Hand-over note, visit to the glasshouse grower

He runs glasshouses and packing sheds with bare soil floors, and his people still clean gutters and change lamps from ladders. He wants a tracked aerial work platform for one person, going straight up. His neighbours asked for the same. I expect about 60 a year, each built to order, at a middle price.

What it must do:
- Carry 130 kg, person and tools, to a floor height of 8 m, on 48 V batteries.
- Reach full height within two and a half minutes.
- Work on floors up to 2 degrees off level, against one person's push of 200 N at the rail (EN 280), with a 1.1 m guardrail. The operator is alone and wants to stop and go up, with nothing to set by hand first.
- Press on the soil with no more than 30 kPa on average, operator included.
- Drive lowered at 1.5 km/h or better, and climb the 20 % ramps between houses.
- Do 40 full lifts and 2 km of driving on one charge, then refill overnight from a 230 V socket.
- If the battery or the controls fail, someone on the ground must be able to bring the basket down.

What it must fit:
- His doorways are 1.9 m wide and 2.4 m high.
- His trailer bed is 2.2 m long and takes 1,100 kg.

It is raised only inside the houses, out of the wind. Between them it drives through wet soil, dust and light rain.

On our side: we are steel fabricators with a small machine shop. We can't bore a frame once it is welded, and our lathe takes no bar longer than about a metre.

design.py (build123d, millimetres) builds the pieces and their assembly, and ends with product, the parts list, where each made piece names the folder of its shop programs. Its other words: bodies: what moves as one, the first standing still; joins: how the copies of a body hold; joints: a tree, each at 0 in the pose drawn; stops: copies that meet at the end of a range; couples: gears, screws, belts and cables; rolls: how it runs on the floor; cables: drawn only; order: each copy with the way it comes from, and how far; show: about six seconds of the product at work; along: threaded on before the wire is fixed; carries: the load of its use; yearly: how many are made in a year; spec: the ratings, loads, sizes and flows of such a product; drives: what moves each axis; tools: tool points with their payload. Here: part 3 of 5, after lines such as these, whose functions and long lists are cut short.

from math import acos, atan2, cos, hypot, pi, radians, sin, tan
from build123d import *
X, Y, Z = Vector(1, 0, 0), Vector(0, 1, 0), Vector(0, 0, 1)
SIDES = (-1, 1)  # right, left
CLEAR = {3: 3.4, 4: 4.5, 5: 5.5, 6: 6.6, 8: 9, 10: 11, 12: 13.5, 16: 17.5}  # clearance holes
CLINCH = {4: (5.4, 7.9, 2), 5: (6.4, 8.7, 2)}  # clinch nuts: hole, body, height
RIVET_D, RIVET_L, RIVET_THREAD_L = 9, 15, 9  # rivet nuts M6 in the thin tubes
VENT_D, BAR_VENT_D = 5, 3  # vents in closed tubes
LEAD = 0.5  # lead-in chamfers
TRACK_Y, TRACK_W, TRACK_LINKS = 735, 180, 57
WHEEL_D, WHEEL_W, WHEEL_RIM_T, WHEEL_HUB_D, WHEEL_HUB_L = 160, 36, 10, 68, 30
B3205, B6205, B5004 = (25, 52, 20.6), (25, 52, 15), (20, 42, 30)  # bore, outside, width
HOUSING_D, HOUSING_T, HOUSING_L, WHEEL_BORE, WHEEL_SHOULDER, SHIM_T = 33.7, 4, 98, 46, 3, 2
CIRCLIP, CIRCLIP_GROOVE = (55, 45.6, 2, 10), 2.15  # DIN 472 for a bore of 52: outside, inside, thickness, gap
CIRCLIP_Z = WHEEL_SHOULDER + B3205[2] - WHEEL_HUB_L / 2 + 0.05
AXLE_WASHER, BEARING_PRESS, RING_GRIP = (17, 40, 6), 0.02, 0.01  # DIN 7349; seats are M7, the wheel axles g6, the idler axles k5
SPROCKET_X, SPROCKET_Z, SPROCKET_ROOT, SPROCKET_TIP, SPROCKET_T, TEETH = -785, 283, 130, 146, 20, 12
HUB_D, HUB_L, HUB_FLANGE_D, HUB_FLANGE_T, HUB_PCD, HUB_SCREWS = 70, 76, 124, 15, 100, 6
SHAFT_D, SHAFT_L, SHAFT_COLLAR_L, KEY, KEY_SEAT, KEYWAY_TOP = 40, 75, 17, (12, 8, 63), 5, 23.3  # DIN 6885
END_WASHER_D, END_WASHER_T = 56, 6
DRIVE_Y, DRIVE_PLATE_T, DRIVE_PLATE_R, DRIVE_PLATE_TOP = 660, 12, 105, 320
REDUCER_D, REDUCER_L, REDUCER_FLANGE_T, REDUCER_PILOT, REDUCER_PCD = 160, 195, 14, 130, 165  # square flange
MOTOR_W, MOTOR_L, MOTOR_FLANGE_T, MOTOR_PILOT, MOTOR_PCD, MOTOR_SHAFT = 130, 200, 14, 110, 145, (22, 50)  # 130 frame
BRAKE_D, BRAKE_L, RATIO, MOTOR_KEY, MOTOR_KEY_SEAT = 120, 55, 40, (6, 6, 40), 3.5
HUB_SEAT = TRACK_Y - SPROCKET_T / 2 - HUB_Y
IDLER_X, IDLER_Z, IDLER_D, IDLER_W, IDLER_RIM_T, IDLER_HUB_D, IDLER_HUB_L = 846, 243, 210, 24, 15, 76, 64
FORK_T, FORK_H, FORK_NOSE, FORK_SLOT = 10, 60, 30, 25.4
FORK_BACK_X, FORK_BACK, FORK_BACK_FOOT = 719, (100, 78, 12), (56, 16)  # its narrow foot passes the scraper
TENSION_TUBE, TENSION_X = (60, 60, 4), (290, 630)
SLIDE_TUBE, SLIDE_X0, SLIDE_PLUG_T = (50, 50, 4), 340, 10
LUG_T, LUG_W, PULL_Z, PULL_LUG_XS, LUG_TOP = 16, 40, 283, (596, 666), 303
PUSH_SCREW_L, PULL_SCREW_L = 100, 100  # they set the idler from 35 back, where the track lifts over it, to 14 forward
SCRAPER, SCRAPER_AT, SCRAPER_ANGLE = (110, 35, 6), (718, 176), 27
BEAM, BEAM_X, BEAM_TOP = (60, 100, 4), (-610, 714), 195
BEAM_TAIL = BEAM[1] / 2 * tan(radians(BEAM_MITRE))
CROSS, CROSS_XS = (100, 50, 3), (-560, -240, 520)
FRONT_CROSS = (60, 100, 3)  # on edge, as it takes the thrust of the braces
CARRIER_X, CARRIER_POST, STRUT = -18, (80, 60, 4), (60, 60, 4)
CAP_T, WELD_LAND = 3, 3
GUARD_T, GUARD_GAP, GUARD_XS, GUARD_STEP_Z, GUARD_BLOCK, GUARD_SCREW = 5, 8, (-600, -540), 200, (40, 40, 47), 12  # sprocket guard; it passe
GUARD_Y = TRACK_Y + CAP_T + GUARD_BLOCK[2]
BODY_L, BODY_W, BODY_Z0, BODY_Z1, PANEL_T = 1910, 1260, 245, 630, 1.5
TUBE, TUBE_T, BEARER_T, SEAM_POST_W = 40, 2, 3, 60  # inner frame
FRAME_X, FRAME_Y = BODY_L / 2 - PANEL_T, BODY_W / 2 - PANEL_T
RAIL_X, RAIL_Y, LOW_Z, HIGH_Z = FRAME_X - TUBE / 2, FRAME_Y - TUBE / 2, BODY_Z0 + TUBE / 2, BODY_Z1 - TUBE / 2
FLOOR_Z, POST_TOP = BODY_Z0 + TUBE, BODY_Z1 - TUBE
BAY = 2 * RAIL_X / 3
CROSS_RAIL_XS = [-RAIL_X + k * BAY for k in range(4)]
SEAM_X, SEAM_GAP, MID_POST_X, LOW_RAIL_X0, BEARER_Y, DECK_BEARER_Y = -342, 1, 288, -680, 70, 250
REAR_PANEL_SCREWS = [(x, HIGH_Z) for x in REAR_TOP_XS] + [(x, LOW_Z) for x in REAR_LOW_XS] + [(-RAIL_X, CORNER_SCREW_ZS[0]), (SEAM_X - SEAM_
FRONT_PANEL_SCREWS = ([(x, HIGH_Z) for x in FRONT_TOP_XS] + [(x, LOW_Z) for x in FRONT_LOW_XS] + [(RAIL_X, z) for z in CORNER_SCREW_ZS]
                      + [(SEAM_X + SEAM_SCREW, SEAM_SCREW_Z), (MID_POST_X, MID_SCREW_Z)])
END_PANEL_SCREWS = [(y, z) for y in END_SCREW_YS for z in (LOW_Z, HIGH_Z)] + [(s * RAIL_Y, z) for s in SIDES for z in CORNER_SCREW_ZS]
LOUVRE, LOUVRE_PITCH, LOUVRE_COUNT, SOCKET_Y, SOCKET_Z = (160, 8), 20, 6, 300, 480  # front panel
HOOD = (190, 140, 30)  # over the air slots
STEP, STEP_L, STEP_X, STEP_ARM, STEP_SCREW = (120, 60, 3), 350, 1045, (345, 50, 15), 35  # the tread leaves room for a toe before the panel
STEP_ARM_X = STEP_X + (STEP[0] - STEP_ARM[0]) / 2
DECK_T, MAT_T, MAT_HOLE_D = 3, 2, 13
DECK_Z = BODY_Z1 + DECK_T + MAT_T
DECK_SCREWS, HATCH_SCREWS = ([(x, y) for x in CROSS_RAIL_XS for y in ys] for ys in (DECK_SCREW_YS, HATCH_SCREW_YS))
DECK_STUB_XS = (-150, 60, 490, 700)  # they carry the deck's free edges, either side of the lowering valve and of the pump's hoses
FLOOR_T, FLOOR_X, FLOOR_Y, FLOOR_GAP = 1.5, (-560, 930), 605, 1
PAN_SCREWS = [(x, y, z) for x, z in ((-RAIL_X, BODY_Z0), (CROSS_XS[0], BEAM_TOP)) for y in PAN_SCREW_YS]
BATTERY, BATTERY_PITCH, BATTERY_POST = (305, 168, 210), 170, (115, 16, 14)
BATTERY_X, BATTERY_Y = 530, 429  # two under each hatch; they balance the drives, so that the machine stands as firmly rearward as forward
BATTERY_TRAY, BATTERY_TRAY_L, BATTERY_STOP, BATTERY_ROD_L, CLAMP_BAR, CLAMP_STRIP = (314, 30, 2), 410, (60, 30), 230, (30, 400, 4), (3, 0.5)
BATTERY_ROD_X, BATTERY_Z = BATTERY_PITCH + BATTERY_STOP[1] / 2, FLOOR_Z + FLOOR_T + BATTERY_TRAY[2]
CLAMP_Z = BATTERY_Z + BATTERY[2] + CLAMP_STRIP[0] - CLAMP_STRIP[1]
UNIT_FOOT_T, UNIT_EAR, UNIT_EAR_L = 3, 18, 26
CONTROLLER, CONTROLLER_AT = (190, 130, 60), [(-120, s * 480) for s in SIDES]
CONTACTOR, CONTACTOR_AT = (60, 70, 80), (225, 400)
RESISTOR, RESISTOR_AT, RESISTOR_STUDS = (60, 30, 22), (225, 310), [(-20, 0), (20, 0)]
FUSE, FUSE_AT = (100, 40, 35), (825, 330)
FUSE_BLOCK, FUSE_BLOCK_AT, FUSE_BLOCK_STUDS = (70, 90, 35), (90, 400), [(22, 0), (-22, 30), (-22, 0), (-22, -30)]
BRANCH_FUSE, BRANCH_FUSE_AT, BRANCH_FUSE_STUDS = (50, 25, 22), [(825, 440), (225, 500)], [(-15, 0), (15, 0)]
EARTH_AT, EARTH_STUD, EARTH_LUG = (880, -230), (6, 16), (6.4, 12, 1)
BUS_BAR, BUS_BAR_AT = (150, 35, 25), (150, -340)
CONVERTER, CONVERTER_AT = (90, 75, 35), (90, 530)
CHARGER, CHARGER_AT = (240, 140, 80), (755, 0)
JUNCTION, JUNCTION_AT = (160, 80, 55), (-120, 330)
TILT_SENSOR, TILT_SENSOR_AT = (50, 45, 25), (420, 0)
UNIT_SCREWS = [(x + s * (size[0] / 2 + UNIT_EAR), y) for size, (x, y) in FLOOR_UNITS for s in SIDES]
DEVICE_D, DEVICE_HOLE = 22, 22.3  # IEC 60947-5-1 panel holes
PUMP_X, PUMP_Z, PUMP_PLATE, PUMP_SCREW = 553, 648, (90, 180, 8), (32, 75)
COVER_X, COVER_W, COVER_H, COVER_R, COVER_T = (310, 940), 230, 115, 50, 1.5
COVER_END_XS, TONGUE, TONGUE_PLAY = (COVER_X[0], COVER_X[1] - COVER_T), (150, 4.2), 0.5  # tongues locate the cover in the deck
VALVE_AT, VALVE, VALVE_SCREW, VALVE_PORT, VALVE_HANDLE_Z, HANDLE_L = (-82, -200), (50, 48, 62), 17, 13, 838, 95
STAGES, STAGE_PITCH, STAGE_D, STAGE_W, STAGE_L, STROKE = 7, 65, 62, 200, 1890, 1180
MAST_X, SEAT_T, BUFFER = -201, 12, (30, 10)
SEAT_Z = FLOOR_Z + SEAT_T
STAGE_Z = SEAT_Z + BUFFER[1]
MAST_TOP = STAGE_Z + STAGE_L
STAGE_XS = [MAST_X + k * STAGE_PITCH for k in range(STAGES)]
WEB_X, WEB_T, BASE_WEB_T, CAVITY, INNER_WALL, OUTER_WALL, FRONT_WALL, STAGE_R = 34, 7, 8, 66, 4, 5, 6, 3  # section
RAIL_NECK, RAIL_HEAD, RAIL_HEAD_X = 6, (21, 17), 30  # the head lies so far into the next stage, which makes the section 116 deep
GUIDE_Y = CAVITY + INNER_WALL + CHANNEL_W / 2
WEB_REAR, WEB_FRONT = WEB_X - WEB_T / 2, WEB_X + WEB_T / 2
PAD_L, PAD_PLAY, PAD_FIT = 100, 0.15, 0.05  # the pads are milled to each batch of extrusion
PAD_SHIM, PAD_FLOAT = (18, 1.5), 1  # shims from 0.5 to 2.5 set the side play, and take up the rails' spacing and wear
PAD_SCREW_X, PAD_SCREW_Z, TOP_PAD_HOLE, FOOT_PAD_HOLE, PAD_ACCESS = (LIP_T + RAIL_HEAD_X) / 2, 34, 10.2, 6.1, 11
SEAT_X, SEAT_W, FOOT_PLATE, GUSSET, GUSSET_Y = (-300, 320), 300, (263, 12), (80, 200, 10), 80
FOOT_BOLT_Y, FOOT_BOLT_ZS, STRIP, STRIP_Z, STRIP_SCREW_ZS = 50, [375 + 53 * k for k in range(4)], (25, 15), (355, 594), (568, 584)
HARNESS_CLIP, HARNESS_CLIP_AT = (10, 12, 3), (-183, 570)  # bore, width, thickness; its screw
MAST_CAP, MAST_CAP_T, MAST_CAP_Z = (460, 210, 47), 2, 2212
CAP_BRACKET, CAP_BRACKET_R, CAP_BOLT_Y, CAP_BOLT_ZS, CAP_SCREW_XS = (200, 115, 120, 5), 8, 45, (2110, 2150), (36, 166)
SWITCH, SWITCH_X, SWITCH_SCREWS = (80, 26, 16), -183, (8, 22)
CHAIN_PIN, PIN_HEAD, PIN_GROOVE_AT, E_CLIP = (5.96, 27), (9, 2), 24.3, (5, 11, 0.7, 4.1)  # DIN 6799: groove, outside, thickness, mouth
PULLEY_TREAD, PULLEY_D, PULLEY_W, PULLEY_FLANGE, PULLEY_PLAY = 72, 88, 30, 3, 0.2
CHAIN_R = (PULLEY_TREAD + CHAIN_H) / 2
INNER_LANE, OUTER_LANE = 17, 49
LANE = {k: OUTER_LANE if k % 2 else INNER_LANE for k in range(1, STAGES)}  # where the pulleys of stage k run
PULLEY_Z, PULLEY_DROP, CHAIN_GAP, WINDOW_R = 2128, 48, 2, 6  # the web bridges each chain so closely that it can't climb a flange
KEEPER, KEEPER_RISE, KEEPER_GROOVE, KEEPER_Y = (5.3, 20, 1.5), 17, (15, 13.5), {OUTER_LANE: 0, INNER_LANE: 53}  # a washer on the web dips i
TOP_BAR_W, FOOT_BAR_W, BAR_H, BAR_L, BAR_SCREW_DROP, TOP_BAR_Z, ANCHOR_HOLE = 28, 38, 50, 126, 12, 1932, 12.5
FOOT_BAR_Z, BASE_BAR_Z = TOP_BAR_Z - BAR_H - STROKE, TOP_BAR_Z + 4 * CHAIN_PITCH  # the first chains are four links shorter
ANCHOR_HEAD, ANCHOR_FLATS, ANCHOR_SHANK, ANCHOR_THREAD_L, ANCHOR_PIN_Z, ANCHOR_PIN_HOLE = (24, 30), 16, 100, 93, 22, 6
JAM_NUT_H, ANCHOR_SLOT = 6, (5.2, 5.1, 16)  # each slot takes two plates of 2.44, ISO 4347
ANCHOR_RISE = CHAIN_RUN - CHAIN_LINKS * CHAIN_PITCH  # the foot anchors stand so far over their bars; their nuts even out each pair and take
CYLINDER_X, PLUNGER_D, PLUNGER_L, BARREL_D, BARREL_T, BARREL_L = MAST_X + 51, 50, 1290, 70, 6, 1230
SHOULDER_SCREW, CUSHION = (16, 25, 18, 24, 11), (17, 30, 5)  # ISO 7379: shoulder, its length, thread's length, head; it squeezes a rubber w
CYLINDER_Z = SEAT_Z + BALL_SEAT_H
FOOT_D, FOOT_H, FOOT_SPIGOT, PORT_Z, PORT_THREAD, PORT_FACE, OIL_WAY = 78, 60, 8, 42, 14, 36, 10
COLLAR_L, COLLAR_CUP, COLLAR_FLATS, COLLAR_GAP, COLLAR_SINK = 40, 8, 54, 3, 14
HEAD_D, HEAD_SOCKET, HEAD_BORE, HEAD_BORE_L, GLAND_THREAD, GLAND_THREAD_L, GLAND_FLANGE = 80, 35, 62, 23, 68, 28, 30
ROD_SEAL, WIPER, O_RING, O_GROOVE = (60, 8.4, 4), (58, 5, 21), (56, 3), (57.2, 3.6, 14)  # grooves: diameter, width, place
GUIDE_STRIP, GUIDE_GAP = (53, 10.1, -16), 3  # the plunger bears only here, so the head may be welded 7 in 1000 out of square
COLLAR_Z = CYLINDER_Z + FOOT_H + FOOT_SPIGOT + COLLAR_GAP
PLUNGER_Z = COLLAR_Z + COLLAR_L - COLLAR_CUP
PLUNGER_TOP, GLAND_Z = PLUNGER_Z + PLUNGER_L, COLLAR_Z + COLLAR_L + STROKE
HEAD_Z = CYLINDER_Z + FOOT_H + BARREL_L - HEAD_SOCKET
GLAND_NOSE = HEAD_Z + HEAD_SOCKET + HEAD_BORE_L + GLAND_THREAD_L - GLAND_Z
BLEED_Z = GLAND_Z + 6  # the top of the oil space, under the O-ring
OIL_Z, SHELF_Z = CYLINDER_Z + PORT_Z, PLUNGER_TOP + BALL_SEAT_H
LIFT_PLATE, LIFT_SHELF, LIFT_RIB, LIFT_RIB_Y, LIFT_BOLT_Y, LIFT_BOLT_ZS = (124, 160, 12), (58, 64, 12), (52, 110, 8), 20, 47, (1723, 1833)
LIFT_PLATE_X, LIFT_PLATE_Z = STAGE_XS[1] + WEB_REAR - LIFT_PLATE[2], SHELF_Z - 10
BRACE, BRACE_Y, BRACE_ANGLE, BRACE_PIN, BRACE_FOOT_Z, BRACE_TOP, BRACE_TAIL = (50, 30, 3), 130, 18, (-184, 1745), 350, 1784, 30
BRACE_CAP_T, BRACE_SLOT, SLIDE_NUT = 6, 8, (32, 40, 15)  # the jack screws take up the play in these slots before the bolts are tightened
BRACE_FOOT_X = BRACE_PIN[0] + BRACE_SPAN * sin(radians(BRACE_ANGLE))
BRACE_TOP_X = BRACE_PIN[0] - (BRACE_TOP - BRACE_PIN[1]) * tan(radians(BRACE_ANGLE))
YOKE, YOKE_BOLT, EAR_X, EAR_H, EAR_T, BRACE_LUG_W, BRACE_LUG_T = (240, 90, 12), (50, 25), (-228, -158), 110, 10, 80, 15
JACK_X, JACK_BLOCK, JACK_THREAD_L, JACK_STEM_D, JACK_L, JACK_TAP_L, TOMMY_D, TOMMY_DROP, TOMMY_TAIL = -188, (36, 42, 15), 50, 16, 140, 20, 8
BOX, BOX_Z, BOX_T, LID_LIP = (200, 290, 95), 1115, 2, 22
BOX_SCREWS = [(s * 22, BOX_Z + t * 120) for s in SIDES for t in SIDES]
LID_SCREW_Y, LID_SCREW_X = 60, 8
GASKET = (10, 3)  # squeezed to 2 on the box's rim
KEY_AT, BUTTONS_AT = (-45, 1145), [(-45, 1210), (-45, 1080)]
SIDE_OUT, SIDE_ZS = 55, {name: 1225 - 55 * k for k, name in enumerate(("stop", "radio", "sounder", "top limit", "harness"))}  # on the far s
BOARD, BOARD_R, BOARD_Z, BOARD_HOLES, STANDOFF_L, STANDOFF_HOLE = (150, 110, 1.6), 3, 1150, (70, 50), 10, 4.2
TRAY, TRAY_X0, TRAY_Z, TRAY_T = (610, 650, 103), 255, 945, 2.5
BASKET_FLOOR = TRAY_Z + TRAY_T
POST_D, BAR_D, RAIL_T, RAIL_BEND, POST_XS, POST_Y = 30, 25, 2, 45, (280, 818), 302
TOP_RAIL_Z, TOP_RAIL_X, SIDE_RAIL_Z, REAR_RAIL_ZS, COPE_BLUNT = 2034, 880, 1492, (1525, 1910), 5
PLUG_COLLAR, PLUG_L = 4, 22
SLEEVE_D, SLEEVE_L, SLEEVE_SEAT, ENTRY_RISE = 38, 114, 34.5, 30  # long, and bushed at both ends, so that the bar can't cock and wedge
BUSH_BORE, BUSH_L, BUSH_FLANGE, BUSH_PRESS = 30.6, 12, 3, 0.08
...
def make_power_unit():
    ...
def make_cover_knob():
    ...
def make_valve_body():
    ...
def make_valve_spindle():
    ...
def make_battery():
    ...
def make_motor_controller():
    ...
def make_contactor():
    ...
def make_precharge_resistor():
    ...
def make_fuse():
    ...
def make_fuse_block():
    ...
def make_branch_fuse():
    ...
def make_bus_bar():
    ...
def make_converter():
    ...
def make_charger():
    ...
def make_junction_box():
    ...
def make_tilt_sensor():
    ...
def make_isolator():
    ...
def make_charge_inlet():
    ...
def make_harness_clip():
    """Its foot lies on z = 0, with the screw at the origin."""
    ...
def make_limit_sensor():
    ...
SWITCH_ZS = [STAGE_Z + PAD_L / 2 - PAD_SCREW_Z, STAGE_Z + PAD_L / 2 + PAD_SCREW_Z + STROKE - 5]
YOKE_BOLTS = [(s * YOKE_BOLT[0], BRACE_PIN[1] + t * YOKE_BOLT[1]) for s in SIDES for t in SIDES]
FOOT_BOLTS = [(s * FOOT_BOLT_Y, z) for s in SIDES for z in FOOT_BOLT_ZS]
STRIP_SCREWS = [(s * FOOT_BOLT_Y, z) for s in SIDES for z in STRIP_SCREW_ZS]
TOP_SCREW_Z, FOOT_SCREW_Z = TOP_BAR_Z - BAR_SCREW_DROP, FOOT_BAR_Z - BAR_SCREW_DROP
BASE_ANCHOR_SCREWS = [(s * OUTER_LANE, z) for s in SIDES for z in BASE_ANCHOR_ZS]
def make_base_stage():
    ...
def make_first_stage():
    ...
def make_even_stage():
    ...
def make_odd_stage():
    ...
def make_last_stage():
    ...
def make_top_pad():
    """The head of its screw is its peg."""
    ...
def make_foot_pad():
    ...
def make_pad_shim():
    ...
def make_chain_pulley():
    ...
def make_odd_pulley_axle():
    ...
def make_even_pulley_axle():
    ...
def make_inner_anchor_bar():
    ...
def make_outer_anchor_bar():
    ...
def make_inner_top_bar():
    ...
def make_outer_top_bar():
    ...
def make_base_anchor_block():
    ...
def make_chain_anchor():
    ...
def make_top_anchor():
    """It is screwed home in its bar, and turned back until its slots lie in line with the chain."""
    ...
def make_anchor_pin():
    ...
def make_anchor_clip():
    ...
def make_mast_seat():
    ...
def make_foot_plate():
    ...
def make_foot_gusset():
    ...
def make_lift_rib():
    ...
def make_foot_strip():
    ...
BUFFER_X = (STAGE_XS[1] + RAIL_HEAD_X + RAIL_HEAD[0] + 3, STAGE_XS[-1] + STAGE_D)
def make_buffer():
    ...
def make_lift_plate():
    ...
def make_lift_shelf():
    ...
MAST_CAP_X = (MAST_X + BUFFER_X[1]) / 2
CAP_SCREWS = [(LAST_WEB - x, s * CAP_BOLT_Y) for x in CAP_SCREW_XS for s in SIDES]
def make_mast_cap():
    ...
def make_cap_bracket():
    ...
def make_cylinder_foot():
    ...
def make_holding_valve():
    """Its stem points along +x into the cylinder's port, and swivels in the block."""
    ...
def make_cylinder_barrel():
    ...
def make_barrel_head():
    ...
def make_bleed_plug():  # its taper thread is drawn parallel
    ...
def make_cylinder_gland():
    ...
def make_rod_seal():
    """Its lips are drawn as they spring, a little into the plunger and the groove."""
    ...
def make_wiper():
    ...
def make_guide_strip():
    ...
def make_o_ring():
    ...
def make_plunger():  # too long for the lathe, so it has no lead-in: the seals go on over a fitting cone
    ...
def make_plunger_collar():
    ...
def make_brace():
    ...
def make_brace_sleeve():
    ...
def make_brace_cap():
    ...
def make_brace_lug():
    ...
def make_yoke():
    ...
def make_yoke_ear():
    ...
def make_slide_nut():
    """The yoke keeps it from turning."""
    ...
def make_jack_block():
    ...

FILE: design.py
# ---------------------------------------------------------------- ground control box

BOARD_SCREWS = [(s * BOARD_HOLES[0], t * BOARD_HOLES[1]) for s in SIDES for t in SIDES]


def make_control_box():
    """Its back lies on z = 0; x runs toward the machine's right side, y upward."""
    width, height, depth = BOX
    with BuildPart() as p:
        open_box(*BOX, BOX_T)  # its corner slits are filled with seam sealer before coating
        holes(CLEAR[6], [(-y, z - BOX_Z, 0) for y, z in BOX_SCREWS], Z, BOX_T)
        holes(STANDOFF_HOLE, [(x, y + BOARD_Z - BOX_Z, 0) for x, y in BOARD_SCREWS], Z, BOX_T)
        holes(DEVICE_HOLE, [(-width / 2, z - BOX_Z, SIDE_OUT) for z in SIDE_ZS.values()], X, BOX_T)
        for s in SIDES:
            holes(CLINCH[4][0], [(t * LID_SCREW_Y, s * height / 2, depth - LID_SCREW_X) for t in SIDES], -Y * s, BOX_T)
    return p.part


def make_box_lid():
    """Its inside lies on z = 0; the two lips lie against the box's walls."""
    width, height, _ = BOX
    lip = (height + BOX_T) / 2
    with BuildPart() as p:
        extrude(folded([(-lip, -LID_LIP), (-lip, BOX_T / 2), (lip, BOX_T / 2), (lip, -LID_LIP)], BOX_T, BOX_T, Plane.YZ), width / 2, both=True)
        holes(DEVICE_HOLE, [(-y, z - BOX_Z, 0) for y, z in (KEY_AT, *BUTTONS_AT)], Z, BOX_T)
        for s in SIDES:
            holes(CLEAR[4], [(t * LID_SCREW_Y, s * height / 2, -LID_SCREW_X - BOX_T) for t in SIDES], Y * s, BOX_T)
    return p.part


def make_lid_gasket():
    width, height, _ = BOX
    with BuildPart() as p:
        with BuildSketch():
            Rectangle(width, height - 1)
            Rectangle(width - 2 * GASKET[0], height - 1 - 2 * GASKET[0], mode=Mode.SUBTRACT)
        extrude(amount=-GASKET[1])
    return p.part


def make_control_board():
    return plate(BOARD, BOARD_R, 3.2, BOARD_SCREWS)


# ---------------------------------------------------------------- basket

TRAY_X = TRAY_X0 + TRAY[0] / 2
POSTS = [(x, s * POST_Y) for x in POST_XS for s in SIDES]
TRAY_SCREWS = [(x, s * TRAY_SCREW_Y) for x in TRAY_BEARER_XS for s in SIDES]
POST_Z = BASKET_FLOOR + PLUG_COLLAR
ARM_X, ARM_SIDE = LAST_WEB + CARRIER_PLATE[2], ARM_Y + ARM[0] / 2


def make_carrier_plate():
    middle = CARRIER_PLATE_Z + CARRIER_PLATE[1] / 2
    return plate(CARRIER_PLATE, 6, 12, [(s * INNER_LANE, z - middle) for s in SIDES for z in CARRIER_BOLT_ZS])


def make_carrier_arm():
    with BuildPart() as p:
        extrude(hollow_section(ARM, Plane.YZ), ARM_END - ARM_X)
    return p.part


def make_tray_bearer():
    with BuildPart() as p:
        extrude(hollow_section(TRAY_BEARER, Plane.YZ), TRAY_BEARER_END - ARM_SIDE)
        holes(RIVET_D, [(TRAY_SCREW_Y - ARM_SIDE, 0, TRAY_BEARER[1] / 2)], -Z, TRAY_BEARER[2])
    return p.part


def make_basket_tray():
    with BuildPart() as p:
        open_box(*TRAY, TRAY_T)
        holes(CLEAR[10], [(x - TRAY_X, y, 0) for x, y in POSTS], Z, TRAY_T)
        holes(CLEAR[6], [(x - TRAY_X, y, 0) for x, y in TRAY_SCREWS], Z, TRAY_T)
    return p.part


TOP_RAIL_PATH = [(x - POST_XS[0], s * POST_Y, z - POST_Z) for s in SIDES for x, z in [(POST_XS[0], POST_Z), (POST_XS[0], TOP_RAIL_Z), (TOP_RAIL_X, TOP_RAIL_Z)][::-s]]


def make_top_rail():
    """One tube: up a rear post, round the top, and down the other rear post."""
    with BuildPart() as p:
        with BuildLine():
            FilletPolyline(*TOP_RAIL_PATH, radius=RAIL_BEND)
        with BuildSketch():
            with Locations((0, -POST_Y)):
                Circle(POST_D / 2)
                Circle(POST_D / 2 - RAIL_T, mode=Mode.SUBTRACT)
        sweep()
    return p.part


def coped_tube(d, span, onto, ends):
    """A tube along x from 0 to span, coped at the given ends for upright tubes of that diameter."""
    x0, x1 = COPE_BLUNT * (0 in ends), span - COPE_BLUNT
    with BuildPart() as p:
        extrude(ring(d, d - 2 * RAIL_T, Plane.YZ.offset(x0)), x1 - x0)
        holes(onto, [(x, 0, -d) for x in ends], Z, 2 * d)
        if 0 in ends:
            holes(BAR_VENT_D, [(span / 4, 0, -d / 2)], Z, 2 * RAIL_T)
    return p.part


def make_front_post():
    return coped_tube(POST_D, TOP_RAIL_Z - POST_Z, POST_D, [TOP_RAIL_Z - POST_Z])


def make_side_bar():
    return coped_tube(BAR_D, POST_XS[1] - POST_XS[0], POST_D, [0, POST_XS[1] - POST_XS[0]])


def make_rear_bar():
    return coped_tube(BAR_D, 2 * POST_Y, POST_D, [0, 2 * POST_Y])


def make_entry_bar():
    return coped_tube(BAR_D, 2 * POST_Y, SLEEVE_D, [0, 2 * POST_Y])


def make_entry_sleeve():
    end, seat, bore = SLEEVE_L / 2, SLEEVE_SEAT / 2, SLEEVE_D / 2 - RAIL_T
    with BuildPart() as p:
        turn(both_ends([(bore, end - BUSH_L - 1), (seat, end - BUSH_L - 1), (seat, end), (SLEEVE_D / 2, end)]))
    return p.part


def make_entry_bush():
    bore, r = BUSH_BORE / 2, (SLEEVE_SEAT + BUSH_PRESS) / 2
    with BuildPart() as p:
        turn([(bore, -BUSH_L), (r - LEAD, -BUSH_L), (r, LEAD - BUSH_L), (r, 0), (SLEEVE_D / 2, 0), (SLEEVE_D / 2, BUSH_FLANGE), (bore, BUSH_FLANGE)])
    return p.part


def make_post_plug():
    r, top = POST_D / 2 - RAIL_T - 0.1, PLUG_COLLAR + PLUG_L
    with BuildPart() as p:
        turn([(5, 0), (POST_D / 2, 0), (POST_D / 2, PLUG_COLLAR), (r, PLUG_COLLAR), (r, top - 1), (r - 1, top), (5, top)])
    return p.part


TAB_Z = REAR_RAIL_ZS[1] - BAR_D / 2 - TAB[1] / 2


def make_rail_tab():
    return plate(TAB, 3, CLEAR[8], [(s * TAB_SCREW_Y, TAB_SCREW_Z - TAB_Z) for s in SIDES])


def make_rail_block():
    depth = TAB_X - LAST_WEB
    with BuildPart() as p:
        block((0, depth), (-TAB[0] / 2, TAB[0] / 2), (-RAIL_BLOCK_H / 2, RAIL_BLOCK_H / 2))
        holes(8, [(0, s * RAIL_BLOCK_BOLT_Y, 0) for s in SIDES], X, 22)
        holes(8, [(depth, s * TAB_SCREW_Y, 0) for s in SIDES], -X, 22)
    return p.part


def make_basket_control():
    with BuildPart() as p:
        with Locations((-35, 0, -85)):
            add(plate((70, 120, 105), 8))
        holes(8, [(0, s * TAB_SCREW_Y, 0) for s in SIDES], -X, 18)
        bosses(34, [(-42, -26, 20)], Z, 18)  # joystick
        bosses(20, [(-42, -26, 38)], Z, 55)
        bosses(22, [(-42, 30, 20)], Z, 16)  # emergency stop
        bosses(38, [(-42, 30, 36)], Z, 12)
    return p.part


# ---------------------------------------------------------------- assembly

def copies(piece, places):
    return [place * piece for place in places]


def drive(s, y, turning=False):
    """A place on a sprocket's axis, so far outside the drive plate's inner face."""
    return at(SPROCKET_X, s * (DRIVE_Y + y), SPROCKET_Z, Y * s, KEY_WAY if turning else Z)


def on_rollers(y):
    """Places on both ends of every roller's axle, facing outward, so far from its middle."""
    return [at(x, yc + t * y, z, Y * t, Vector(cos(radians(35 * (k % 6))), 0, sin(radians(35 * (k % 6))))) for k, (x, yc, z) in enumerate(ROLLERS) for t in SIDES]


def on_idlers(y):
    return [at(IDLER_X, s * TRACK_Y + t * y, IDLER_Z, Y * t) for s in SIDES for t in SIDES]


def on_pulleys(y):
    return [at(STAGE_XS[k] + WEB_X, s * LANE[k] + t * y, PULLEY_Z, Y * t) for k in CHAINS for s in SIDES for t in SIDES]


def on_web(k, y, zs, front):
    """Places for screw heads on the front or rear face of a stage's web."""
    return [at(STAGE_XS[k] + (WEB_FRONT if front else WEB_REAR), s * y, z, X if front else -X) for z in zs for s in SIDES]


def on_pads(y, z):
    """Places in line with the pads' screws on both sides of each moving stage, facing outward."""
    return [at(STAGE_XS[k] + PAD_SCREW_X, s * y, z, Y * s) for k in MOVING for s in SIDES]


def on_tops(lift):
    """The chains' top ends, so far over their bars."""
    return [at(STAGE_XS[k] + WEB_X - CHAIN_R, s * LANE[k], CHAIN_TOP_Z[k] + lift) for k in CHAINS for s in SIDES]


def on_feet(lift, up=Z):
    """The chains' foot ends, so far over their bars."""
    return [at(STAGE_XS[k] + WEB_X + CHAIN_R, s * LANE[k], CHAIN_FOOT_Z + lift, up) for k in CHAINS for s in SIDES]


def on_spots(spots, lift=0):
    return [at(*(Vector(point) + way * lift), way) for point, way in spots]


CHAINS = range(1, STAGES - 1)
MOVING = range(1, STAGES)
LID_X = MAST_X - BOX[2] - BOX_T
MID_Z, WHEEL_Y, WHEEL_RING_END = BEAM_TOP + CROSS[1] / 2, (HOUSING_L + WHEEL_HUB_L) / 2 - WHEEL_SHOULDER, HOUSING_L / 2 + B3205[2]
TOP_PAD_Z, FOOT_PAD_Z, NECK_Y = MAST_TOP - PAD_L / 2, STAGE_Z + PAD_L / 2, GUIDE_Y + RAIL_NECK / 2
CHAIN_TOP_Z, CHAIN_FOOT_Z = {k: (BASE_BAR_Z if k == 1 else TOP_BAR_Z) + BAR_H / 2 for k in CHAINS}, FOOT_BAR_Z + BAR_H / 2
CYLINDER_ENDS = [at(CYLINDER_X, 0, SEAT_Z), at(CYLINDER_X, 0, SHELF_Z, -Z)]
CUSHION_PLACES = [at(CYLINDER_X, 0, FLOOR_Z, -Z), at(CYLINDER_X, 0, SHELF_Z + LIFT_SHELF[2])]
BRACE_UP, BRACE_ACROSS = (Vector(cos(radians(a)), 0, sin(radians(a))) for a in (90 + BRACE_ANGLE, BRACE_ANGLE))
JACK_Z, BRACE_ENDS = BRACE_TOP + BRACE_CAP_T, ((BRACE_FOOT_X, BRACE_FOOT_Z), BRACE_PIN)
EAR_TOP = BRACE_PIN[1] + EAR_H / 2
LID_DEVICES = [at(LID_X - BOX_T, y, z, -X) for y, z in (KEY_AT, *BUTTONS_AT)]
SIDE_DEVICES = [at(MAST_X - SIDE_OUT, BOX[0] / 2, z, Y) for z in SIDE_ZS.values()]
PANEL_DEVICES = [at(BODY_L / 2, s * SOCKET_Y, SOCKET_Z, X) for s in SIDES]
SIDE_SCREWS = REAR_PANEL_SCREWS + FRONT_PANEL_SCREWS
PANEL_SPOTS = [((x, s * FRAME_Y, z), Y * s) for s in SIDES for x, z in SIDE_SCREWS] + [((t * FRAME_X, y, z), X * t) for t in SIDES for y, z in END_PANEL_SCREWS]
DECK_SPOTS, PAN_SPOTS, TRAY_SPOTS = [((x, y, BODY_Z1), Z) for x, y in DECK_SCREWS], [(p, -Z) for p in PAN_SCREWS], [((x, y, TRAY_Z), Z) for x, y in TRAY_SCREWS]
HATCH_SPOTS = [((x, s * y, BODY_Z1), Z) for s in SIDES for x, y in HATCH_SCREWS]
STEP_SPOTS = [((STEP_X + t * STEP_SCREW, s * BEARER_Y, BODY_Z0), -Z) for s in SIDES for t in SIDES]
FRAME_SPOTS = PANEL_SPOTS + DECK_SPOTS + HATCH_SPOTS + PAN_SPOTS
LID_SPOTS = [((MAST_X - BOX[2] + LID_SCREW_X, t * LID_SCREW_Y, BOX_Z + s * BOX[1] / 2), Z * s) for s in SIDES for t in SIDES]
PIN_WAYS = 2 * [Y * (s if LANE[k] == INNER_LANE else -s) for k in CHAINS for s in SIDES]  # each pin goes in from the free lane
PIN_PLACES = [p * at(0, way.Y * ANCHOR_HEAD[0] / 2, 0, way, -X) for p, way in zip(on_tops(ANCHOR_PIN_Z) + on_feet(ANCHOR_RISE + ANCHOR_PIN_Z), PIN_WAYS)]

BANKS = [Pos(BATTERY_X, s * BATTERY_Y) * Rot(0, 0, 90) for s in SIDES]
CLAMP_PLACES = [bank * Pos(-(CLAMP_BAR[0] + CLAMP_BAR[2]) / 2, 0, CLAMP_Z) for bank in BANKS]
BATTERY_RODS = [(BATTERY_X + t * BATTERY_ROD_X, s * BATTERY_Y) for s in SIDES for t in SIDES]

if __name__ == "__main__":
    assembly = Compound(children=[
        *copies(make_track_beam(), [Pos(BEAM_X[0], s * TRACK_Y, BEAM_TOP - BEAM[1] / 2) for s in SIDES]),  # Track beam
        *copies(make_beam_cap(), [at(BEAM_X[1], s * TRACK_Y, BEAM_TOP - BEAM[1] / 2, X) for s in SIDES]),  # Beam cap
        *copies(make_tail_cap(), [at(BEAM_X[0] + BEAM_TAIL, s * TRACK_Y, BEAM_TOP - BEAM[1] / 2, TAIL_WAY, Y) for s in SIDES]),  # Tail cap
        *copies(make_carrier_post(), [Pos(CARRIER_X, s * TRACK_Y, BEAM_TOP) * Rot(0, 0, 90 + 90 * s) for s in SIDES]),  # Carrier post
        *copies(make_axle_housing(), [at(*p, Y) for p in ROLLERS]),  # Axle housing
        *copies(make_cross_member(), [Pos(x, 0, MID_Z) for x in CROSS_XS[:2]]),  # Cross member
        Pos(CROSS_XS[2], 0, BODY_Z0 - FRONT_CROSS[1] / 2) * make_front_cross_member(),  # Front cross member-1
        *copies(make_cross_cap(), [at(x, s * TRACK_Y, MID_Z, Y * s) for x in CROSS_XS[:2] for s in SIDES]),  # Cross cap
        *copies(make_drive_plate(), [upright(SPROCKET_X, s * (DRIVE_Y + DRIVE_PLATE_T / 2), SPROCKET_Z, DRIVE_PLATE_T) for s in SIDES]),  # Drive plate
        *copies(make_drive_strut(), [at(CROSS_XS[0] - 10, s * (DRIVE_Y + DRIVE_PLATE_T), BODY_Z0 + STRUT[1] / 2, Y * s) for s in SIDES]),  # Drive strut
        *copies(make_strut_cap(), [at(CROSS_XS[0] - 10, s * TRACK_Y, BODY_Z0 + STRUT[1] / 2, Y * s) for s in SIDES]),  # Strut cap
        *copies(make_guard_block(), [at(CROSS_XS[0] - 10, s * (TRACK_Y + CAP_T), BODY_Z0 + STRUT[1] / 2, Y * s) for s in SIDES]),  # Guard block
        *copies(make_sprocket_guard(), [upright(0, s * (GUARD_Y + GUARD_T / 2), 0) for s in SIDES]),  # Sprocket guard
        *copies(make_cap_screw(8, 20), [at(x, s * (GUARD_Y + GUARD_T), z, Y * s) for s in SIDES for x, z in GUARD_SPOTS]),  # Guard screw, thread lock
        *copies(make_tension_tube(), [Pos(TENSION_X[0], s * TRACK_Y, BEAM_TOP + TENSION_TUBE[1] / 2) for s in SIDES]),  # Tension tube
        *copies(make_tension_plate(), [at(TENSION_X[0], s * TRACK_Y, BEAM_TOP + TENSION_TUBE[1] / 2, -X) for s in SIDES]),  # Tension plate
        *copies(make_tube_lug(), [at(PULL_LUG_XS[0], s * TRACK_Y, PULL_Z, X) for s in SIDES]),  # Tube lug
        *copies(make_scraper(), [Pos(SCRAPER_AT[0], s * (TRACK_Y + BEAM[0] / 2 + SCRAPER[1] / 2), SCRAPER_AT[1]) * Rot(0, SCRAPER_ANGLE, 0) for s in SIDES]),  # Scraper
        *copies(make_slide_tube(), [Pos(SLIDE_X0, s * TRACK_Y, SLIDE_Z) for s in SIDES]),  # Slide tube
        *copies(make_slide_plug(), [at(SLIDE_X0, s * TRACK_Y, SLIDE_Z, -X) for s in SIDES]),  # Slide plug
        *copies(make_slide_lug(), [at(PULL_LUG_XS[1], s * TRACK_Y, PULL_Z, X) for s in SIDES]),  # Slide lug
        *copies(make_fork_back(), [at(FORK_BACK_X, s * TRACK_Y, BEAM_TOP + 1 + FORK_BACK[1] / 2, X) for s in SIDES]),  # Fork back
        *copies(make_fork_arm(), [upright(IDLER_X, s * TRACK_Y + t * (IDLER_HUB_L / 2 + SHIM_T + FORK_T / 2), IDLER_Z, FORK_T) for s in SIDES for t in SIDES]),  # Fork arm
        *copies(make_bolt(16, PUSH_SCREW_L), [at(SLIDE_X0 - SLIDE_PLUG_T - PUSH_SCREW_L, s * TRACK_Y, BEAM_TOP + TENSION_TUBE[1] / 2, -X) for s in SIDES]),  # Tension screw
        *copies(make_nut(16), [at(TENSION_X[0] - LUG_T, s * TRACK_Y, BEAM_TOP + TENSION_TUBE[1] / 2, -X) for s in SIDES]),  # Tension lock nut
        *copies(make_bolt(12, PULL_SCREW_L), [at(PULL_LUG_XS[1] + LUG_T, s * TRACK_Y, PULL_Z, X) for s in SIDES]),  # Pull bolt

        *copies(make_wheel_axle(), [at(*p, Y) for p in ROLLERS]),  # Wheel axle
        *copies(make_inner_ring(B3205), on_rollers(HOUSING_L / 2)),  # Wheel bearing inner ring
        *copies(make_outer_ring(B3205), on_rollers(HOUSING_L / 2)),  # Wheel bearing outer ring
        *copies(make_road_wheel(), on_rollers(WHEEL_Y)),  # Road wheel
        *copies(make_circlip(), on_rollers(WHEEL_Y + CIRCLIP_Z + CIRCLIP_GROOVE - CIRCLIP[2])),  # Wheel circlip
        *copies(make_washer(25.1, 33, SHIM_T), on_rollers(WHEEL_RING_END)),  # Wheel shim
        *copies(make_washer(*AXLE_WASHER), on_rollers(WHEEL_RING_END + SHIM_T)),  # Wheel washer
        *copies(make_nut(16, lock=True), on_rollers(WHEEL_RING_END + SHIM_T + AXLE_WASHER[2]) + on_idlers(IDLER_HUB_L / 2 + SHIM_T + FORK_T + AXLE_WASHER[2])),  # Axle nut
        *copies(make_inner_ring(B6205), on_idlers(IDLER_HUB_L / 2 - B6205[2])),  # Idler bearing inner ring
        *copies(make_outer_ring(B6205), on_idlers(IDLER_HUB_L / 2 - B6205[2])),  # Idler bearing outer ring
        *copies(make_idler(), [at(IDLER_X, s * TRACK_Y, IDLER_Z, Y, X + Z) for s in SIDES]),  # Idler
        *copies(make_idler_axle(), [at(IDLER_X, s * TRACK_Y, IDLER_Z, Y) for s in SIDES]),  # Idler axle
        *copies(make_washer(25.1, 33, SHIM_T), on_idlers(IDLER_HUB_L / 2)),  # Idler shim
        *copies(make_washer(*AXLE_WASHER), on_idlers(IDLER_HUB_L / 2 + SHIM_T + FORK_T)),  # Fork washer

        *copies(make_reducer_case(), [drive(s, 0) for s in SIDES]),  # Reducer case
        *copies(make_reducer_output(), [drive(s, 0, True) for s in SIDES]),  # Reducer output
        *copies(make_reducer_input(), [drive(s, 0) for s in SIDES]),  # Reducer input
        *copies(make_cap_screw(12, 25), [drive(s, DRIVE_PLATE_T) * Pos(p) for s in SIDES for p in bolt_circle(REDUCER_PCD, 4)]),  # Reducer screw, thread lock
        *copies(make_motor_stator(), [drive(s, -REDUCER_L) for s in SIDES]),  # Motor stator
        *copies(make_motor_rotor(), [drive(s, -REDUCER_L) for s in SIDES]),  # Motor rotor
        *copies(make_key(MOTOR_KEY), [drive(s, MOTOR_KEY_Z - REDUCER_L) * Pos(MOTOR_KEY_X, 0) for s in SIDES]),  # Motor key
        *copies(make_brake_body(), [drive(s, -REDUCER_L - MOTOR_L) for s in SIDES]),  # Brake body
        *copies(make_brake_disc(), [drive(s, -REDUCER_L - MOTOR_L) for s in SIDES]),  # Brake disc
        *copies(make_cap_screw(8, 30), [drive(s, -REDUCER_L - MOTOR_FLANGE_T) * Pos(p) * Rot(180, 0, 0) for s in SIDES for p in bolt_circle(MOTOR_PCD, 4)]),  # Motor screw
        *copies(make_key(KEY), [drive(s, SHAFT_COLLAR_L + SHAFT_L / 2, True) * Pos(SHAFT_D / 2 - KEY_SEAT, 0) for s in SIDES]),  # Shaft key
        *copies(make_sprocket_hub(), [drive(s, SHAFT_COLLAR_L, True) for s in SIDES]),  # Sprocket hub
        *copies(make_sprocket(), [drive(s, SHAFT_COLLAR_L + HUB_SEAT, True) for s in SIDES]),  # Sprocket
        *copies(make_cap_screw(10, 35), [drive(s, SHAFT_COLLAR_L + HUB_SEAT + SPROCKET_T, True) * Pos(p) for s in SIDES for p in bolt_circle(HUB_PCD, HUB_SCREWS, 30)]),  # Sprocket screw
        *copies(make_end_washer(), [drive(s, SHAFT_COLLAR_L + HUB_L) for s in SIDES]),  # End washer
        *copies(make_bolt(16, 35), [drive(s, SHAFT_COLLAR_L + HUB_L + END_WASHER_T) for s in SIDES]),  # End bolt, thread lock
        *copies(make_track(), [upright(0, s * TRACK_Y, 0) for s in SIDES]),  # Track

        *copies(make_floor_bearer(), [Pos(0, s * BEARER_Y, LOW_Z) for s in SIDES]),  # Floor bearer
        *copies(make_lower_rail(), [Pos(0, s * RAIL_Y, LOW_Z) * Rot(90 + 90 * s, 0, 0) for s in SIDES]),  # Lower rail
        *copies(make_upper_rail(), [Pos(0, s * RAIL_Y, HIGH_Z) * Rot(90 + 90 * s, 0, 0) for s in SIDES]),  # Upper rail
        *copies(make_cross_rail(), [Pos(x, 0, z) * Rot(0, 0, 180 * (x < 0)) for x, z in [(-RAIL_X, LOW_Z), (RAIL_X, LOW_Z), *((x, HIGH_Z) for x in CROSS_RAIL_XS)]]),  # Cross rail
        *copies(make_corner_post(), [Pos(t * RAIL_X, s * RAIL_Y, BODY_Z0) * Rot(0, 0, a) for s, t, a in ((-1, -1, 180), (-1, 1, 270), (1, -1, 90), (1, 1, 0))]),  # Corner post
        *copies(make_seam_post(), [Pos(SEAM_X, s * RAIL_Y, FLOOR_Z) * Rot(0, 0, 90 - 90 * s) for s in SIDES]),  # Seam post
        *copies(make_post(), [Pos(x, s * y, FLOOR_Z) * Rot(0, 0, 90 - 90 * s) for x, y in ((MID_POST_X, RAIL_Y), (PUMP_X, BEARER_Y)) for s in SIDES]),  # Post
        *copies(make_deck_bearer(), [Pos(k * BAY, s * DECK_BEARER_Y, HIGH_Z) for k in (-1, 0, 1) for s in SIDES] + [Pos(-BAY, 0, HIGH_Z)]),  # Deck bearer
        *copies(make_deck_stub(), [at(x, s * (DECK_BEARER_Y - TUBE / 2), HIGH_Z, -Y * s) for x in DECK_STUB_XS for s in SIDES]),  # Deck stub
        Pos(0, 0, FLOOR_Z) * make_floor(),  # Floor-1
        *copies(make_clinch_nut(5), [at(x, y, FLOOR_Z, -Z) for x, y in UNIT_SCREWS]),  # Floor nut
        Pos(*EARTH_AT, FLOOR_Z) * make_rod(*EARTH_STUD),  # Earth stud-1
        Pos(*EARTH_AT, FLOOR_Z + FLOOR_T) * make_washer(*EARTH_LUG),  # Earth terminal-1
        Pos(*EARTH_AT, FLOOR_Z + FLOOR_T + EARTH_LUG[2]) * make_nut(6, lock=True),  # Earth nut-1
        *copies(make_rivet_nut(), on_spots(FRAME_SPOTS + TRAY_SPOTS + STEP_SPOTS)),  # Rivet nut
        *copies(make_battery_bearer(), [Pos(BATTERY_X, s * (BATTERY_Y + (TUBE - BATTERY_TRAY[0]) / 2), LOW_Z) for s in SIDES]),  # Battery bearer
        *copies(make_battery_tray(), [bank * Pos(0, 0, FLOOR_Z + FLOOR_T) for bank in BANKS]),  # Battery tray
        *copies(make_battery_stop(), [Pos(*p, BATTERY_Z) * Rot(0, 0, 90) for p in BATTERY_RODS]),  # Battery stop
        Pos(PUMP_X, 0, POST_TOP) * make_pump_plate(),  # Pump plate-1
        Pos(0, 0, FLOOR_Z) * make_mast_seat(),  # Mast seat-1
        at(MAST_X - FOOT_PLATE[1], 0, SEAT_Z, X) * make_foot_plate(),  # Foot plate-1
        *copies(make_foot_gusset(), [at(MAST_X - FOOT_PLATE[1], s * GUSSET_Y, SEAT_Z, Y, -X) for s in SIDES]),  # Foot gusset
        *copies(make_brace_lug(), [upright(BRACE_FOOT_X, s * (BRACE_Y - BRACE_LUG_T / 2), BRACE_FOOT_Z) for s in SIDES]),  # Brace lug
        Pos(0, 0, BEAM_TOP) * make_belly_pan(),  # Belly pan-1
        *copies(make_button_screw(6, 16), on_spots(PAN_SPOTS, PANEL_T)),  # Pan screw, thread lock
        *copies(make_rear_side_panel(), [upright(0, s * (FRAME_Y + PANEL_T / 2), 0, PANEL_T) for s in SIDES]),  # Rear side panel
        *copies(make_front_side_panel(), [upright(0, s * (FRAME_Y + PANEL_T / 2), 0, PANEL_T) for s in SIDES]),  # Front side panel
        at(-BODY_L / 2, 0, 0, X) * make_rear_panel(),  # Rear panel-1
        at(FRAME_X, 0, 0, X) * make_front_panel(),  # Front panel-1
        *copies(make_air_hood(), [at(t * (BODY_L / 2 + HOOD[2]), 0, SOCKET_Z, -X * t, -Y * t) for t in SIDES]),  # Air hood
        *copies(make_step_arm(), [Pos(STEP_ARM_X, s * BEARER_Y, BODY_Z0 - STEP_ARM[2]) for s in SIDES]),  # Step arm
        Pos(STEP_X, 0, BODY_Z0 + STEP[1] / 2) * make_step(),  # Step-1
        Pos(STEP_X, 0, BODY_Z0 + STEP[1]) * make_step_mat(),  # Step mat-1
        *copies(make_button_screw(6, 30), on_spots(STEP_SPOTS, STEP_ARM[2])),  # Step screw, thread lock
        *copies(make_button_screw(6, 16), on_spots(PANEL_SPOTS, PANEL_T)),  # Panel screw, thread lock
        Pos(0, 0, BODY_Z1) * make_deck(),  # Deck-1
        Pos(0, 0, BODY_Z1 + DECK_T) * make_deck_mat(),  # Deck mat-1
        *copies(make_button_screw(6, 16), on_spots(DECK_SPOTS, DECK_T)),  # Deck screw, thread lock
        *copies(make_hatch(), [Pos(0, 0, BODY_Z1) * Rot(0, 0, 90 - 90 * s) for s in SIDES]),  # Hatch
        *copies(make_hatch_mat(), [Pos(0, 0, BODY_Z1 + DECK_T) * Rot(0, 0, 90 - 90 * s) for s in SIDES]),  # Hatch mat
        *copies(make_button_screw(6, 16), on_spots(HATCH_SPOTS, DECK_T)),  # Hatch screw
        Pos(COVER_X[0], 0, DECK_Z) * make_pump_cover(),  # Pump cover-1
        *copies(make_cover_end(), [at(x, 0, DECK_Z, X) for x in COVER_END_XS]),  # Cover end
        Pos(PUMP_X, 0, DECK_Z + COVER_H) * make_cover_knob(),  # Cover knob-1

        Pos(PUMP_X, 0, PUMP_FOOT_Z) * make_power_unit(),  # Power unit-1
        *copies(make_cap_screw(8, 20), [Pos(PUMP_X + x, y, PUMP_FOOT_Z + 10) for x, y in PUMP_SCREWS]),  # Pump screw, thread lock
        Pos(*VALVE_AT, BODY_Z1 + DECK_T) * make_valve_body(),  # Lowering valve body-1
        Pos(*VALVE_AT, BODY_Z1 + DECK_T) * make_valve_spindle(),  # Lowering valve spindle-1
        *copies(make_button_screw(6, 12), [at(VALVE_AT[0] + s * VALVE_SCREW, VALVE_AT[1], BODY_Z1, -Z) for s in SIDES]),  # Valve screw, thread lock
        *copies(make_battery(), [bank * Pos(0, -t * BATTERY_PITCH / 2, BATTERY_Z) for bank in BANKS for t in SIDES]),  # Battery
        *copies(make_battery_clamp_bar(), CLAMP_PLACES),  # Battery clamp bar
        *copies(make_clamp_strip(), CLAMP_PLACES),  # Clamp strip
        *copies(make_rod(8, BATTERY_ROD_L, -Z), [Pos(*p, BATTERY_Z + BATTERY_ROD_L + 2) for p in BATTERY_RODS]),  # Battery rod
        *copies(make_nut(8, lock=True), [Pos(*p, CLAMP_Z + CLAMP_BAR[2]) for p in BATTERY_RODS]),  # Battery nut
        *copies(make_motor_controller(), [Pos(*p, FLOOR_Z + FLOOR_T) for p in CONTROLLER_AT]),  # Motor controller
        Pos(*CONTACTOR_AT, FLOOR_Z + FLOOR_T) * make_contactor(),  # Main contactor-1
        Pos(*FUSE_AT, FLOOR_Z + FLOOR_T) * make_fuse(),  # Main fuse-1
        Pos(*FUSE_BLOCK_AT, FLOOR_Z + FLOOR_T) * make_fuse_block(),  # Fuse block-1
        Pos(*RESISTOR_AT, FLOOR_Z + FLOOR_T) * make_precharge_resistor(),  # Precharge resistor-1
        *copies(make_branch_fuse(), [Pos(*p, FLOOR_Z + FLOOR_T) for p in BRANCH_FUSE_AT]),  # Branch fuse
        Pos(*BUS_BAR_AT, FLOOR_Z + FLOOR_T) * make_bus_bar(),  # Minus bus bar-1
        Pos(*CONVERTER_AT, FLOOR_Z + FLOOR_T) * make_converter(),  # Converter-1
        Pos(*CHARGER_AT, FLOOR_Z + FLOOR_T) * make_charger(),  # Charger-1
        Pos(*JUNCTION_AT, FLOOR_Z + FLOOR_T) * make_junction_box(),  # Junction box-1
        Pos(*TILT_SENSOR_AT, FLOOR_Z + FLOOR_T) * make_tilt_sensor(),  # Tilt sensor-1
        *copies(make_button_screw(5, 8), [Pos(x, y, FLOOR_Z + FLOOR_T + UNIT_FOOT_T) for x, y in UNIT_SCREWS]),  # Unit screw, thread lock
        PANEL_DEVICES[0] * make_charge_inlet(),  # Charge inlet-1
        PANEL_DEVICES[1] * make_isolator(),  # Isolator switch-1

        Pos(CYLINDER_X, 0, CYLINDER_Z) * make_cylinder_foot(),  # Cylinder foot-1
        Pos(CYLINDER_X, 0, CYLINDER_Z + FOOT_H) * make_cylinder_barrel(),  # Cylinder barrel-1
        Pos(CYLINDER_X, 0, HEAD_Z) * make_barrel_head(),  # Barrel head-1
        at(CYLINDER_X - HEAD_D / 2 + LEAD, 0, BLEED_Z, -X) * make_bleed_plug(),  # Bleed plug-1
        Pos(CYLINDER_X, 0, GLAND_Z) * make_cylinder_gland(),  # Cylinder gland-1
        Pos(CYLINDER_X, 0, GLAND_Z + O_GROOVE[2] + O_GROOVE[1] / 2) * make_o_ring(),  # Gland O-ring-1
        Pos(CYLINDER_X, 0, GLAND_Z + GLAND_NOSE + ROD_SEAL[2] + 0.2) * make_rod_seal(),  # Rod seal-1
        Pos(CYLINDER_X, 0, GLAND_Z + GLAND_NOSE + WIPER[2]) * make_wiper(),  # Wiper-1
        Pos(CYLINDER_X, 0, GLAND_Z + GLAND_NOSE + GUIDE_STRIP[2]) * make_guide_strip(),  # Guide strip-1
        Pos(CYLINDER_X, 0, PLUNGER_Z) * make_plunger(),  # Plunger-1
        Pos(CYLINDER_X, 0, COLLAR_Z) * make_plunger_collar(),  # Plunger collar-1
        at(CYLINDER_X, 0, COLLAR_Z + COLLAR_SINK, -Z) * make_cap_screw(12, 40),  # Plunger screw, thread lock-1
        *copies(make_cone_seat(), CYLINDER_ENDS),  # Cone seat
        *copies(make_ball_washer(), CYLINDER_ENDS),  # Ball washer
        *copies(make_washer(*CUSHION), CUSHION_PLACES),  # Rubber washer
        *copies(make_shoulder_screw(), [p * Pos(0, 0, CUSHION[2] - 1) for p in CUSHION_PLACES]),  # Cylinder screw, thread lock
        Pos(CYLINDER_X - PORT_FACE, 0, OIL_Z) * make_holding_valve(),  # Holding valve-1

        Pos(MAST_X, 0, SEAT_Z) * make_base_stage(),  # Base stage-1
        Pos(STAGE_XS[1], 0, STAGE_Z) * make_first_stage(),  # First stage-1
        *copies(make_even_stage(), [Pos(STAGE_XS[k], 0, STAGE_Z) for k in (2, 4)]),  # Even stage
        *copies(make_odd_stage(), [Pos(STAGE_XS[k], 0, STAGE_Z) for k in (3, 5)]),  # Odd stage
        Pos(STAGE_XS[6], 0, STAGE_Z) * make_last_stage(),  # Last stage-1
        *copies(make_buffer(), [Pos(sum(BUFFER_X) / 2, s * GUIDE_Y, SEAT_Z) for s in SIDES]),  # Buffer
        *copies(make_foot_strip(), [Pos(MAST_X + BASE_WEB_T, s * FOOT_BOLT_Y, STRIP_Z[0]) for s in SIDES]),  # Foot strip
        *copies(make_button_screw(6, 16), [at(MAST_X, y, z, -X) for y, z in STRIP_SCREWS]),  # Strip screw
        *copies(make_bolt(12, 35), [at(MAST_X - FOOT_PLATE[1], y, z, -X) for y, z in FOOT_BOLTS]),  # Foot bolt, thread lock
        *copies(make_top_pad(), [Pos(STAGE_XS[k], s * GUIDE_Y, TOP_PAD_Z) for k in MOVING for s in SIDES]),  # Top pad
        *copies(make_cap_screw(6, 8), on_pads(NECK_Y + PAD_SHIM[1], TOP_PAD_Z + PAD_SCREW_Z)),  # Top pad screw, thread lock
        *copies(make_foot_pad(), [Pos(STAGE_XS[k], s * GUIDE_Y, FOOT_PAD_Z) for k in MOVING for s in SIDES]),  # Foot pad
        *copies(make_button_screw(6, 12), [p for t in SIDES for p in on_pads(STAGE_W / 2, FOOT_PAD_Z + t * PAD_SCREW_Z)]),  # Foot pad screw, thread lock
        *copies(make_pad_shim(), on_pads(NECK_Y, TOP_PAD_Z) + on_pads(STAGE_W / 2 - OUTER_WALL - PAD_SHIM[1], FOOT_PAD_Z)),  # Pad shim
        at(LIFT_PLATE_X, 0, LIFT_PLATE_Z + LIFT_PLATE[1] / 2, X) * make_lift_plate(),  # Lift plate-1
        Pos(LIFT_PLATE_X - LIFT_SHELF[0] / 2, 0, SHELF_Z) * make_lift_shelf(),  # Lift shelf-1
        *copies(make_lift_rib(), [at(LIFT_PLATE_X, s * LIFT_RIB_Y, SHELF_Z + LIFT_SHELF[2], Y, -X) for s in SIDES]),  # Lift rib
        *copies(make_cap_screw(12, 20), on_web(1, LIFT_BOLT_Y, LIFT_BOLT_ZS, True)),  # Lift screw, thread lock
        *copies(make_base_anchor_block(), [Pos(MAST_X + BASE_WEB_T, s * OUTER_LANE, BASE_BAR_Z) for s in SIDES]),  # Base anchor block
        *copies(make_cap_screw(10, 25), [at(MAST_X, y, z, -X) for y, z in BASE_ANCHOR_SCREWS]),  # Base anchor screw, thread lock
        *copies(make_inner_top_bar(), [Pos(STAGE_XS[k] + WEB_FRONT, 0, TOP_BAR_Z) for k in (1, 3, 5)]),  # Inner top bar
        *copies(make_outer_top_bar(), [Pos(STAGE_XS[k] + WEB_FRONT, 0, TOP_BAR_Z) for k in (2, 4)]),  # Outer top bar
        *copies(make_inner_anchor_bar(), [at(STAGE_XS[k] + WEB_REAR, 0, FOOT_BAR_Z, Z, -X) for k in (3, 5)]),  # Inner anchor bar
        *copies(make_outer_anchor_bar(), [at(STAGE_XS[k] + WEB_REAR, 0, FOOT_BAR_Z, Z, -X) for k in (2, 4, 6)]),  # Outer anchor bar
        *copies(make_cap_screw(12, 25), [p for k in CHAINS for p in on_web(k, LANE[k], [TOP_SCREW_Z], False)]),  # Top bar screw, thread lock
        *copies(make_cap_screw(12, 25), [p for k in CHAINS for p in on_web(k + 1, LANE[k + 1], [FOOT_SCREW_Z], True)]),  # Foot bar screw, thread lock
        *copies(make_top_anchor(), on_tops(0)),  # Top anchor
        *copies(make_chain_anchor(), on_feet(ANCHOR_RISE)),  # Chain anchor
        *copies(make_anchor_pin(), PIN_PLACES),  # Anchor pin
        *copies(make_anchor_clip(), [p * Pos(0, 0, -PIN_GROOVE_AT - E_CLIP[2]) for p in PIN_PLACES]),  # Anchor clip
        *copies(make_nut(12, lock=True), on_feet(-BAR_H, -Z)),  # Anchor nut
        *copies(make_nut(12, JAM_NUT_H), on_feet(0)),  # Anchor jam nut
        *copies(make_chain_pulley(), on_pulleys(0)[::2]),  # Chain pulley
        *copies(make_inner_ring(B5004), on_pulleys(-PULLEY_W / 2)[::2]),  # Pulley bearing inner ring
        *copies(make_outer_ring(B5004), on_pulleys(-PULLEY_W / 2)[::2]),  # Pulley bearing outer ring
        *copies(make_washer(20.1, 28, SHIM_T), on_pulleys(PULLEY_W / 2)),  # Pulley shim
        *copies(make_odd_pulley_axle(), [at(STAGE_XS[k] + WEB_X, 0, PULLEY_Z, Y) for k in (1, 3, 5)]),  # Odd pulley axle
        *copies(make_even_pulley_axle(), [at(STAGE_XS[k] + WEB_X, 0, PULLEY_Z, Y) for k in (2, 4)]),  # Even pulley axle
        *copies(make_washer(*KEEPER), [at(STAGE_XS[k] + WEB_FRONT, KEEPER_Y[LANE[k]], PULLEY_Z + KEEPER_RISE, X) for k in CHAINS]),  # Keeper washer
        *copies(make_button_screw(5, 8), [at(STAGE_XS[k] + WEB_FRONT + KEEPER[2], KEEPER_Y[LANE[k]], PULLEY_Z + KEEPER_RISE, X) for k in CHAINS]),  # Keeper screw, thread lock
        Pos(LAST_WEB, 0, MAST_CAP_Z - MAST_CAP_T) * make_cap_bracket(),  # Cap bracket-1

        *copies(make_button_screw(6, 12), [at(LAST_WEB + CAP_BRACKET[3], s * CAP_BOLT_Y, z, X) for z in CAP_BOLT_ZS for s in SIDES]),  # Cap bracket screw, thread lock
        at(MAST_CAP_X, 0, MAST_CAP_Z, -Z) * make_mast_cap(),  # Mast cap-1
        *copies(make_button_screw(5, 8), [Pos(*p, MAST_CAP_Z) for p in CAP_SCREWS]),  # Mast cap screw, thread lock
        *copies(make_limit_sensor(), [at(SWITCH_X, STAGE_W / 2, z, Y) for z in SWITCH_ZS]),  # Limit sensor
        *copies(make_cap_screw(4, 20), [at(SWITCH_X + x, STAGE_W / 2 + SWITCH[2], z, Y) for z in SWITCH_ZS for x in SWITCH_SCREWS]),  # Sensor screw
        at(HARNESS_CLIP_AT[0], STAGE_W / 2, HARNESS_CLIP_AT[1], Y) * make_harness_clip(),  # Harness clip-1
        at(HARNESS_CLIP_AT[0], STAGE_W / 2 + HARNESS_CLIP[2], HARNESS_CLIP_AT[1], Y) * make_button_screw(4, 8),  # Clip screw, thread lock-1

        at(MAST_X - YOKE[2], 0, BRACE_PIN[1], X) * make_yoke(),  # Yoke-1
        *copies(make_yoke_ear(), [upright(BRACE_PIN[0], s * (BRACE_Y - EAR_T / 2), BRACE_PIN[1]) for s in SIDES]),  # Yoke ear
        *copies(make_jack_block(), [Pos(JACK_X, s * (BRACE_Y - EAR_T + JACK_BLOCK[1] / 2), EAR_TOP) * Rot(0, 0, 90 - 90 * s) for s in SIDES]),  # Jack block
        *copies(make_bolt(10, 35), [at(MAST_X - YOKE[2], y, z, -X) for y, z in YOKE_BOLTS]),  # Yoke bolt
        *copies(make_nut(10, lock=True), [at(MAST_X + BASE_WEB_T, y, z, X) for y, z in YOKE_BOLTS]),  # Yoke nut
        *copies(make_brace(), [at(BRACE_PIN[0], s * (BRACE_Y + BRACE[1] / 2), BRACE_PIN[1], BRACE_UP, BRACE_ACROSS) for s in SIDES]),  # Brace
        *copies(make_brace_cap(), [Pos(BRACE_TOP_X, s * (BRACE_Y + BRACE[1] / 2), BRACE_TOP) for s in SIDES]),  # Brace cap
        *copies(make_brace_sleeve(), [at(x, s * BRACE_Y, z, Y * s) for s in SIDES for x, z in BRACE_ENDS]),  # Brace sleeve
        *copies(make_bolt(12, 45), [at(BRACE_FOOT_X, s * (BRACE_Y + BRACE[1]), BRACE_FOOT_Z, Y * s) for s in SIDES]),  # Brace foot bolt, thread lock
        *copies(make_bolt(12, 55), [at(BRACE_PIN[0], s * (BRACE_Y + BRACE[1]), BRACE_PIN[1], Y * s) for s in SIDES]),  # Brace top bolt, thread lock
        *copies(make_slide_nut(), [at(BRACE_PIN[0], s * (BRACE_Y - EAR_T), BRACE_PIN[1], -Y * s) for s in SIDES]),  # Slide nut
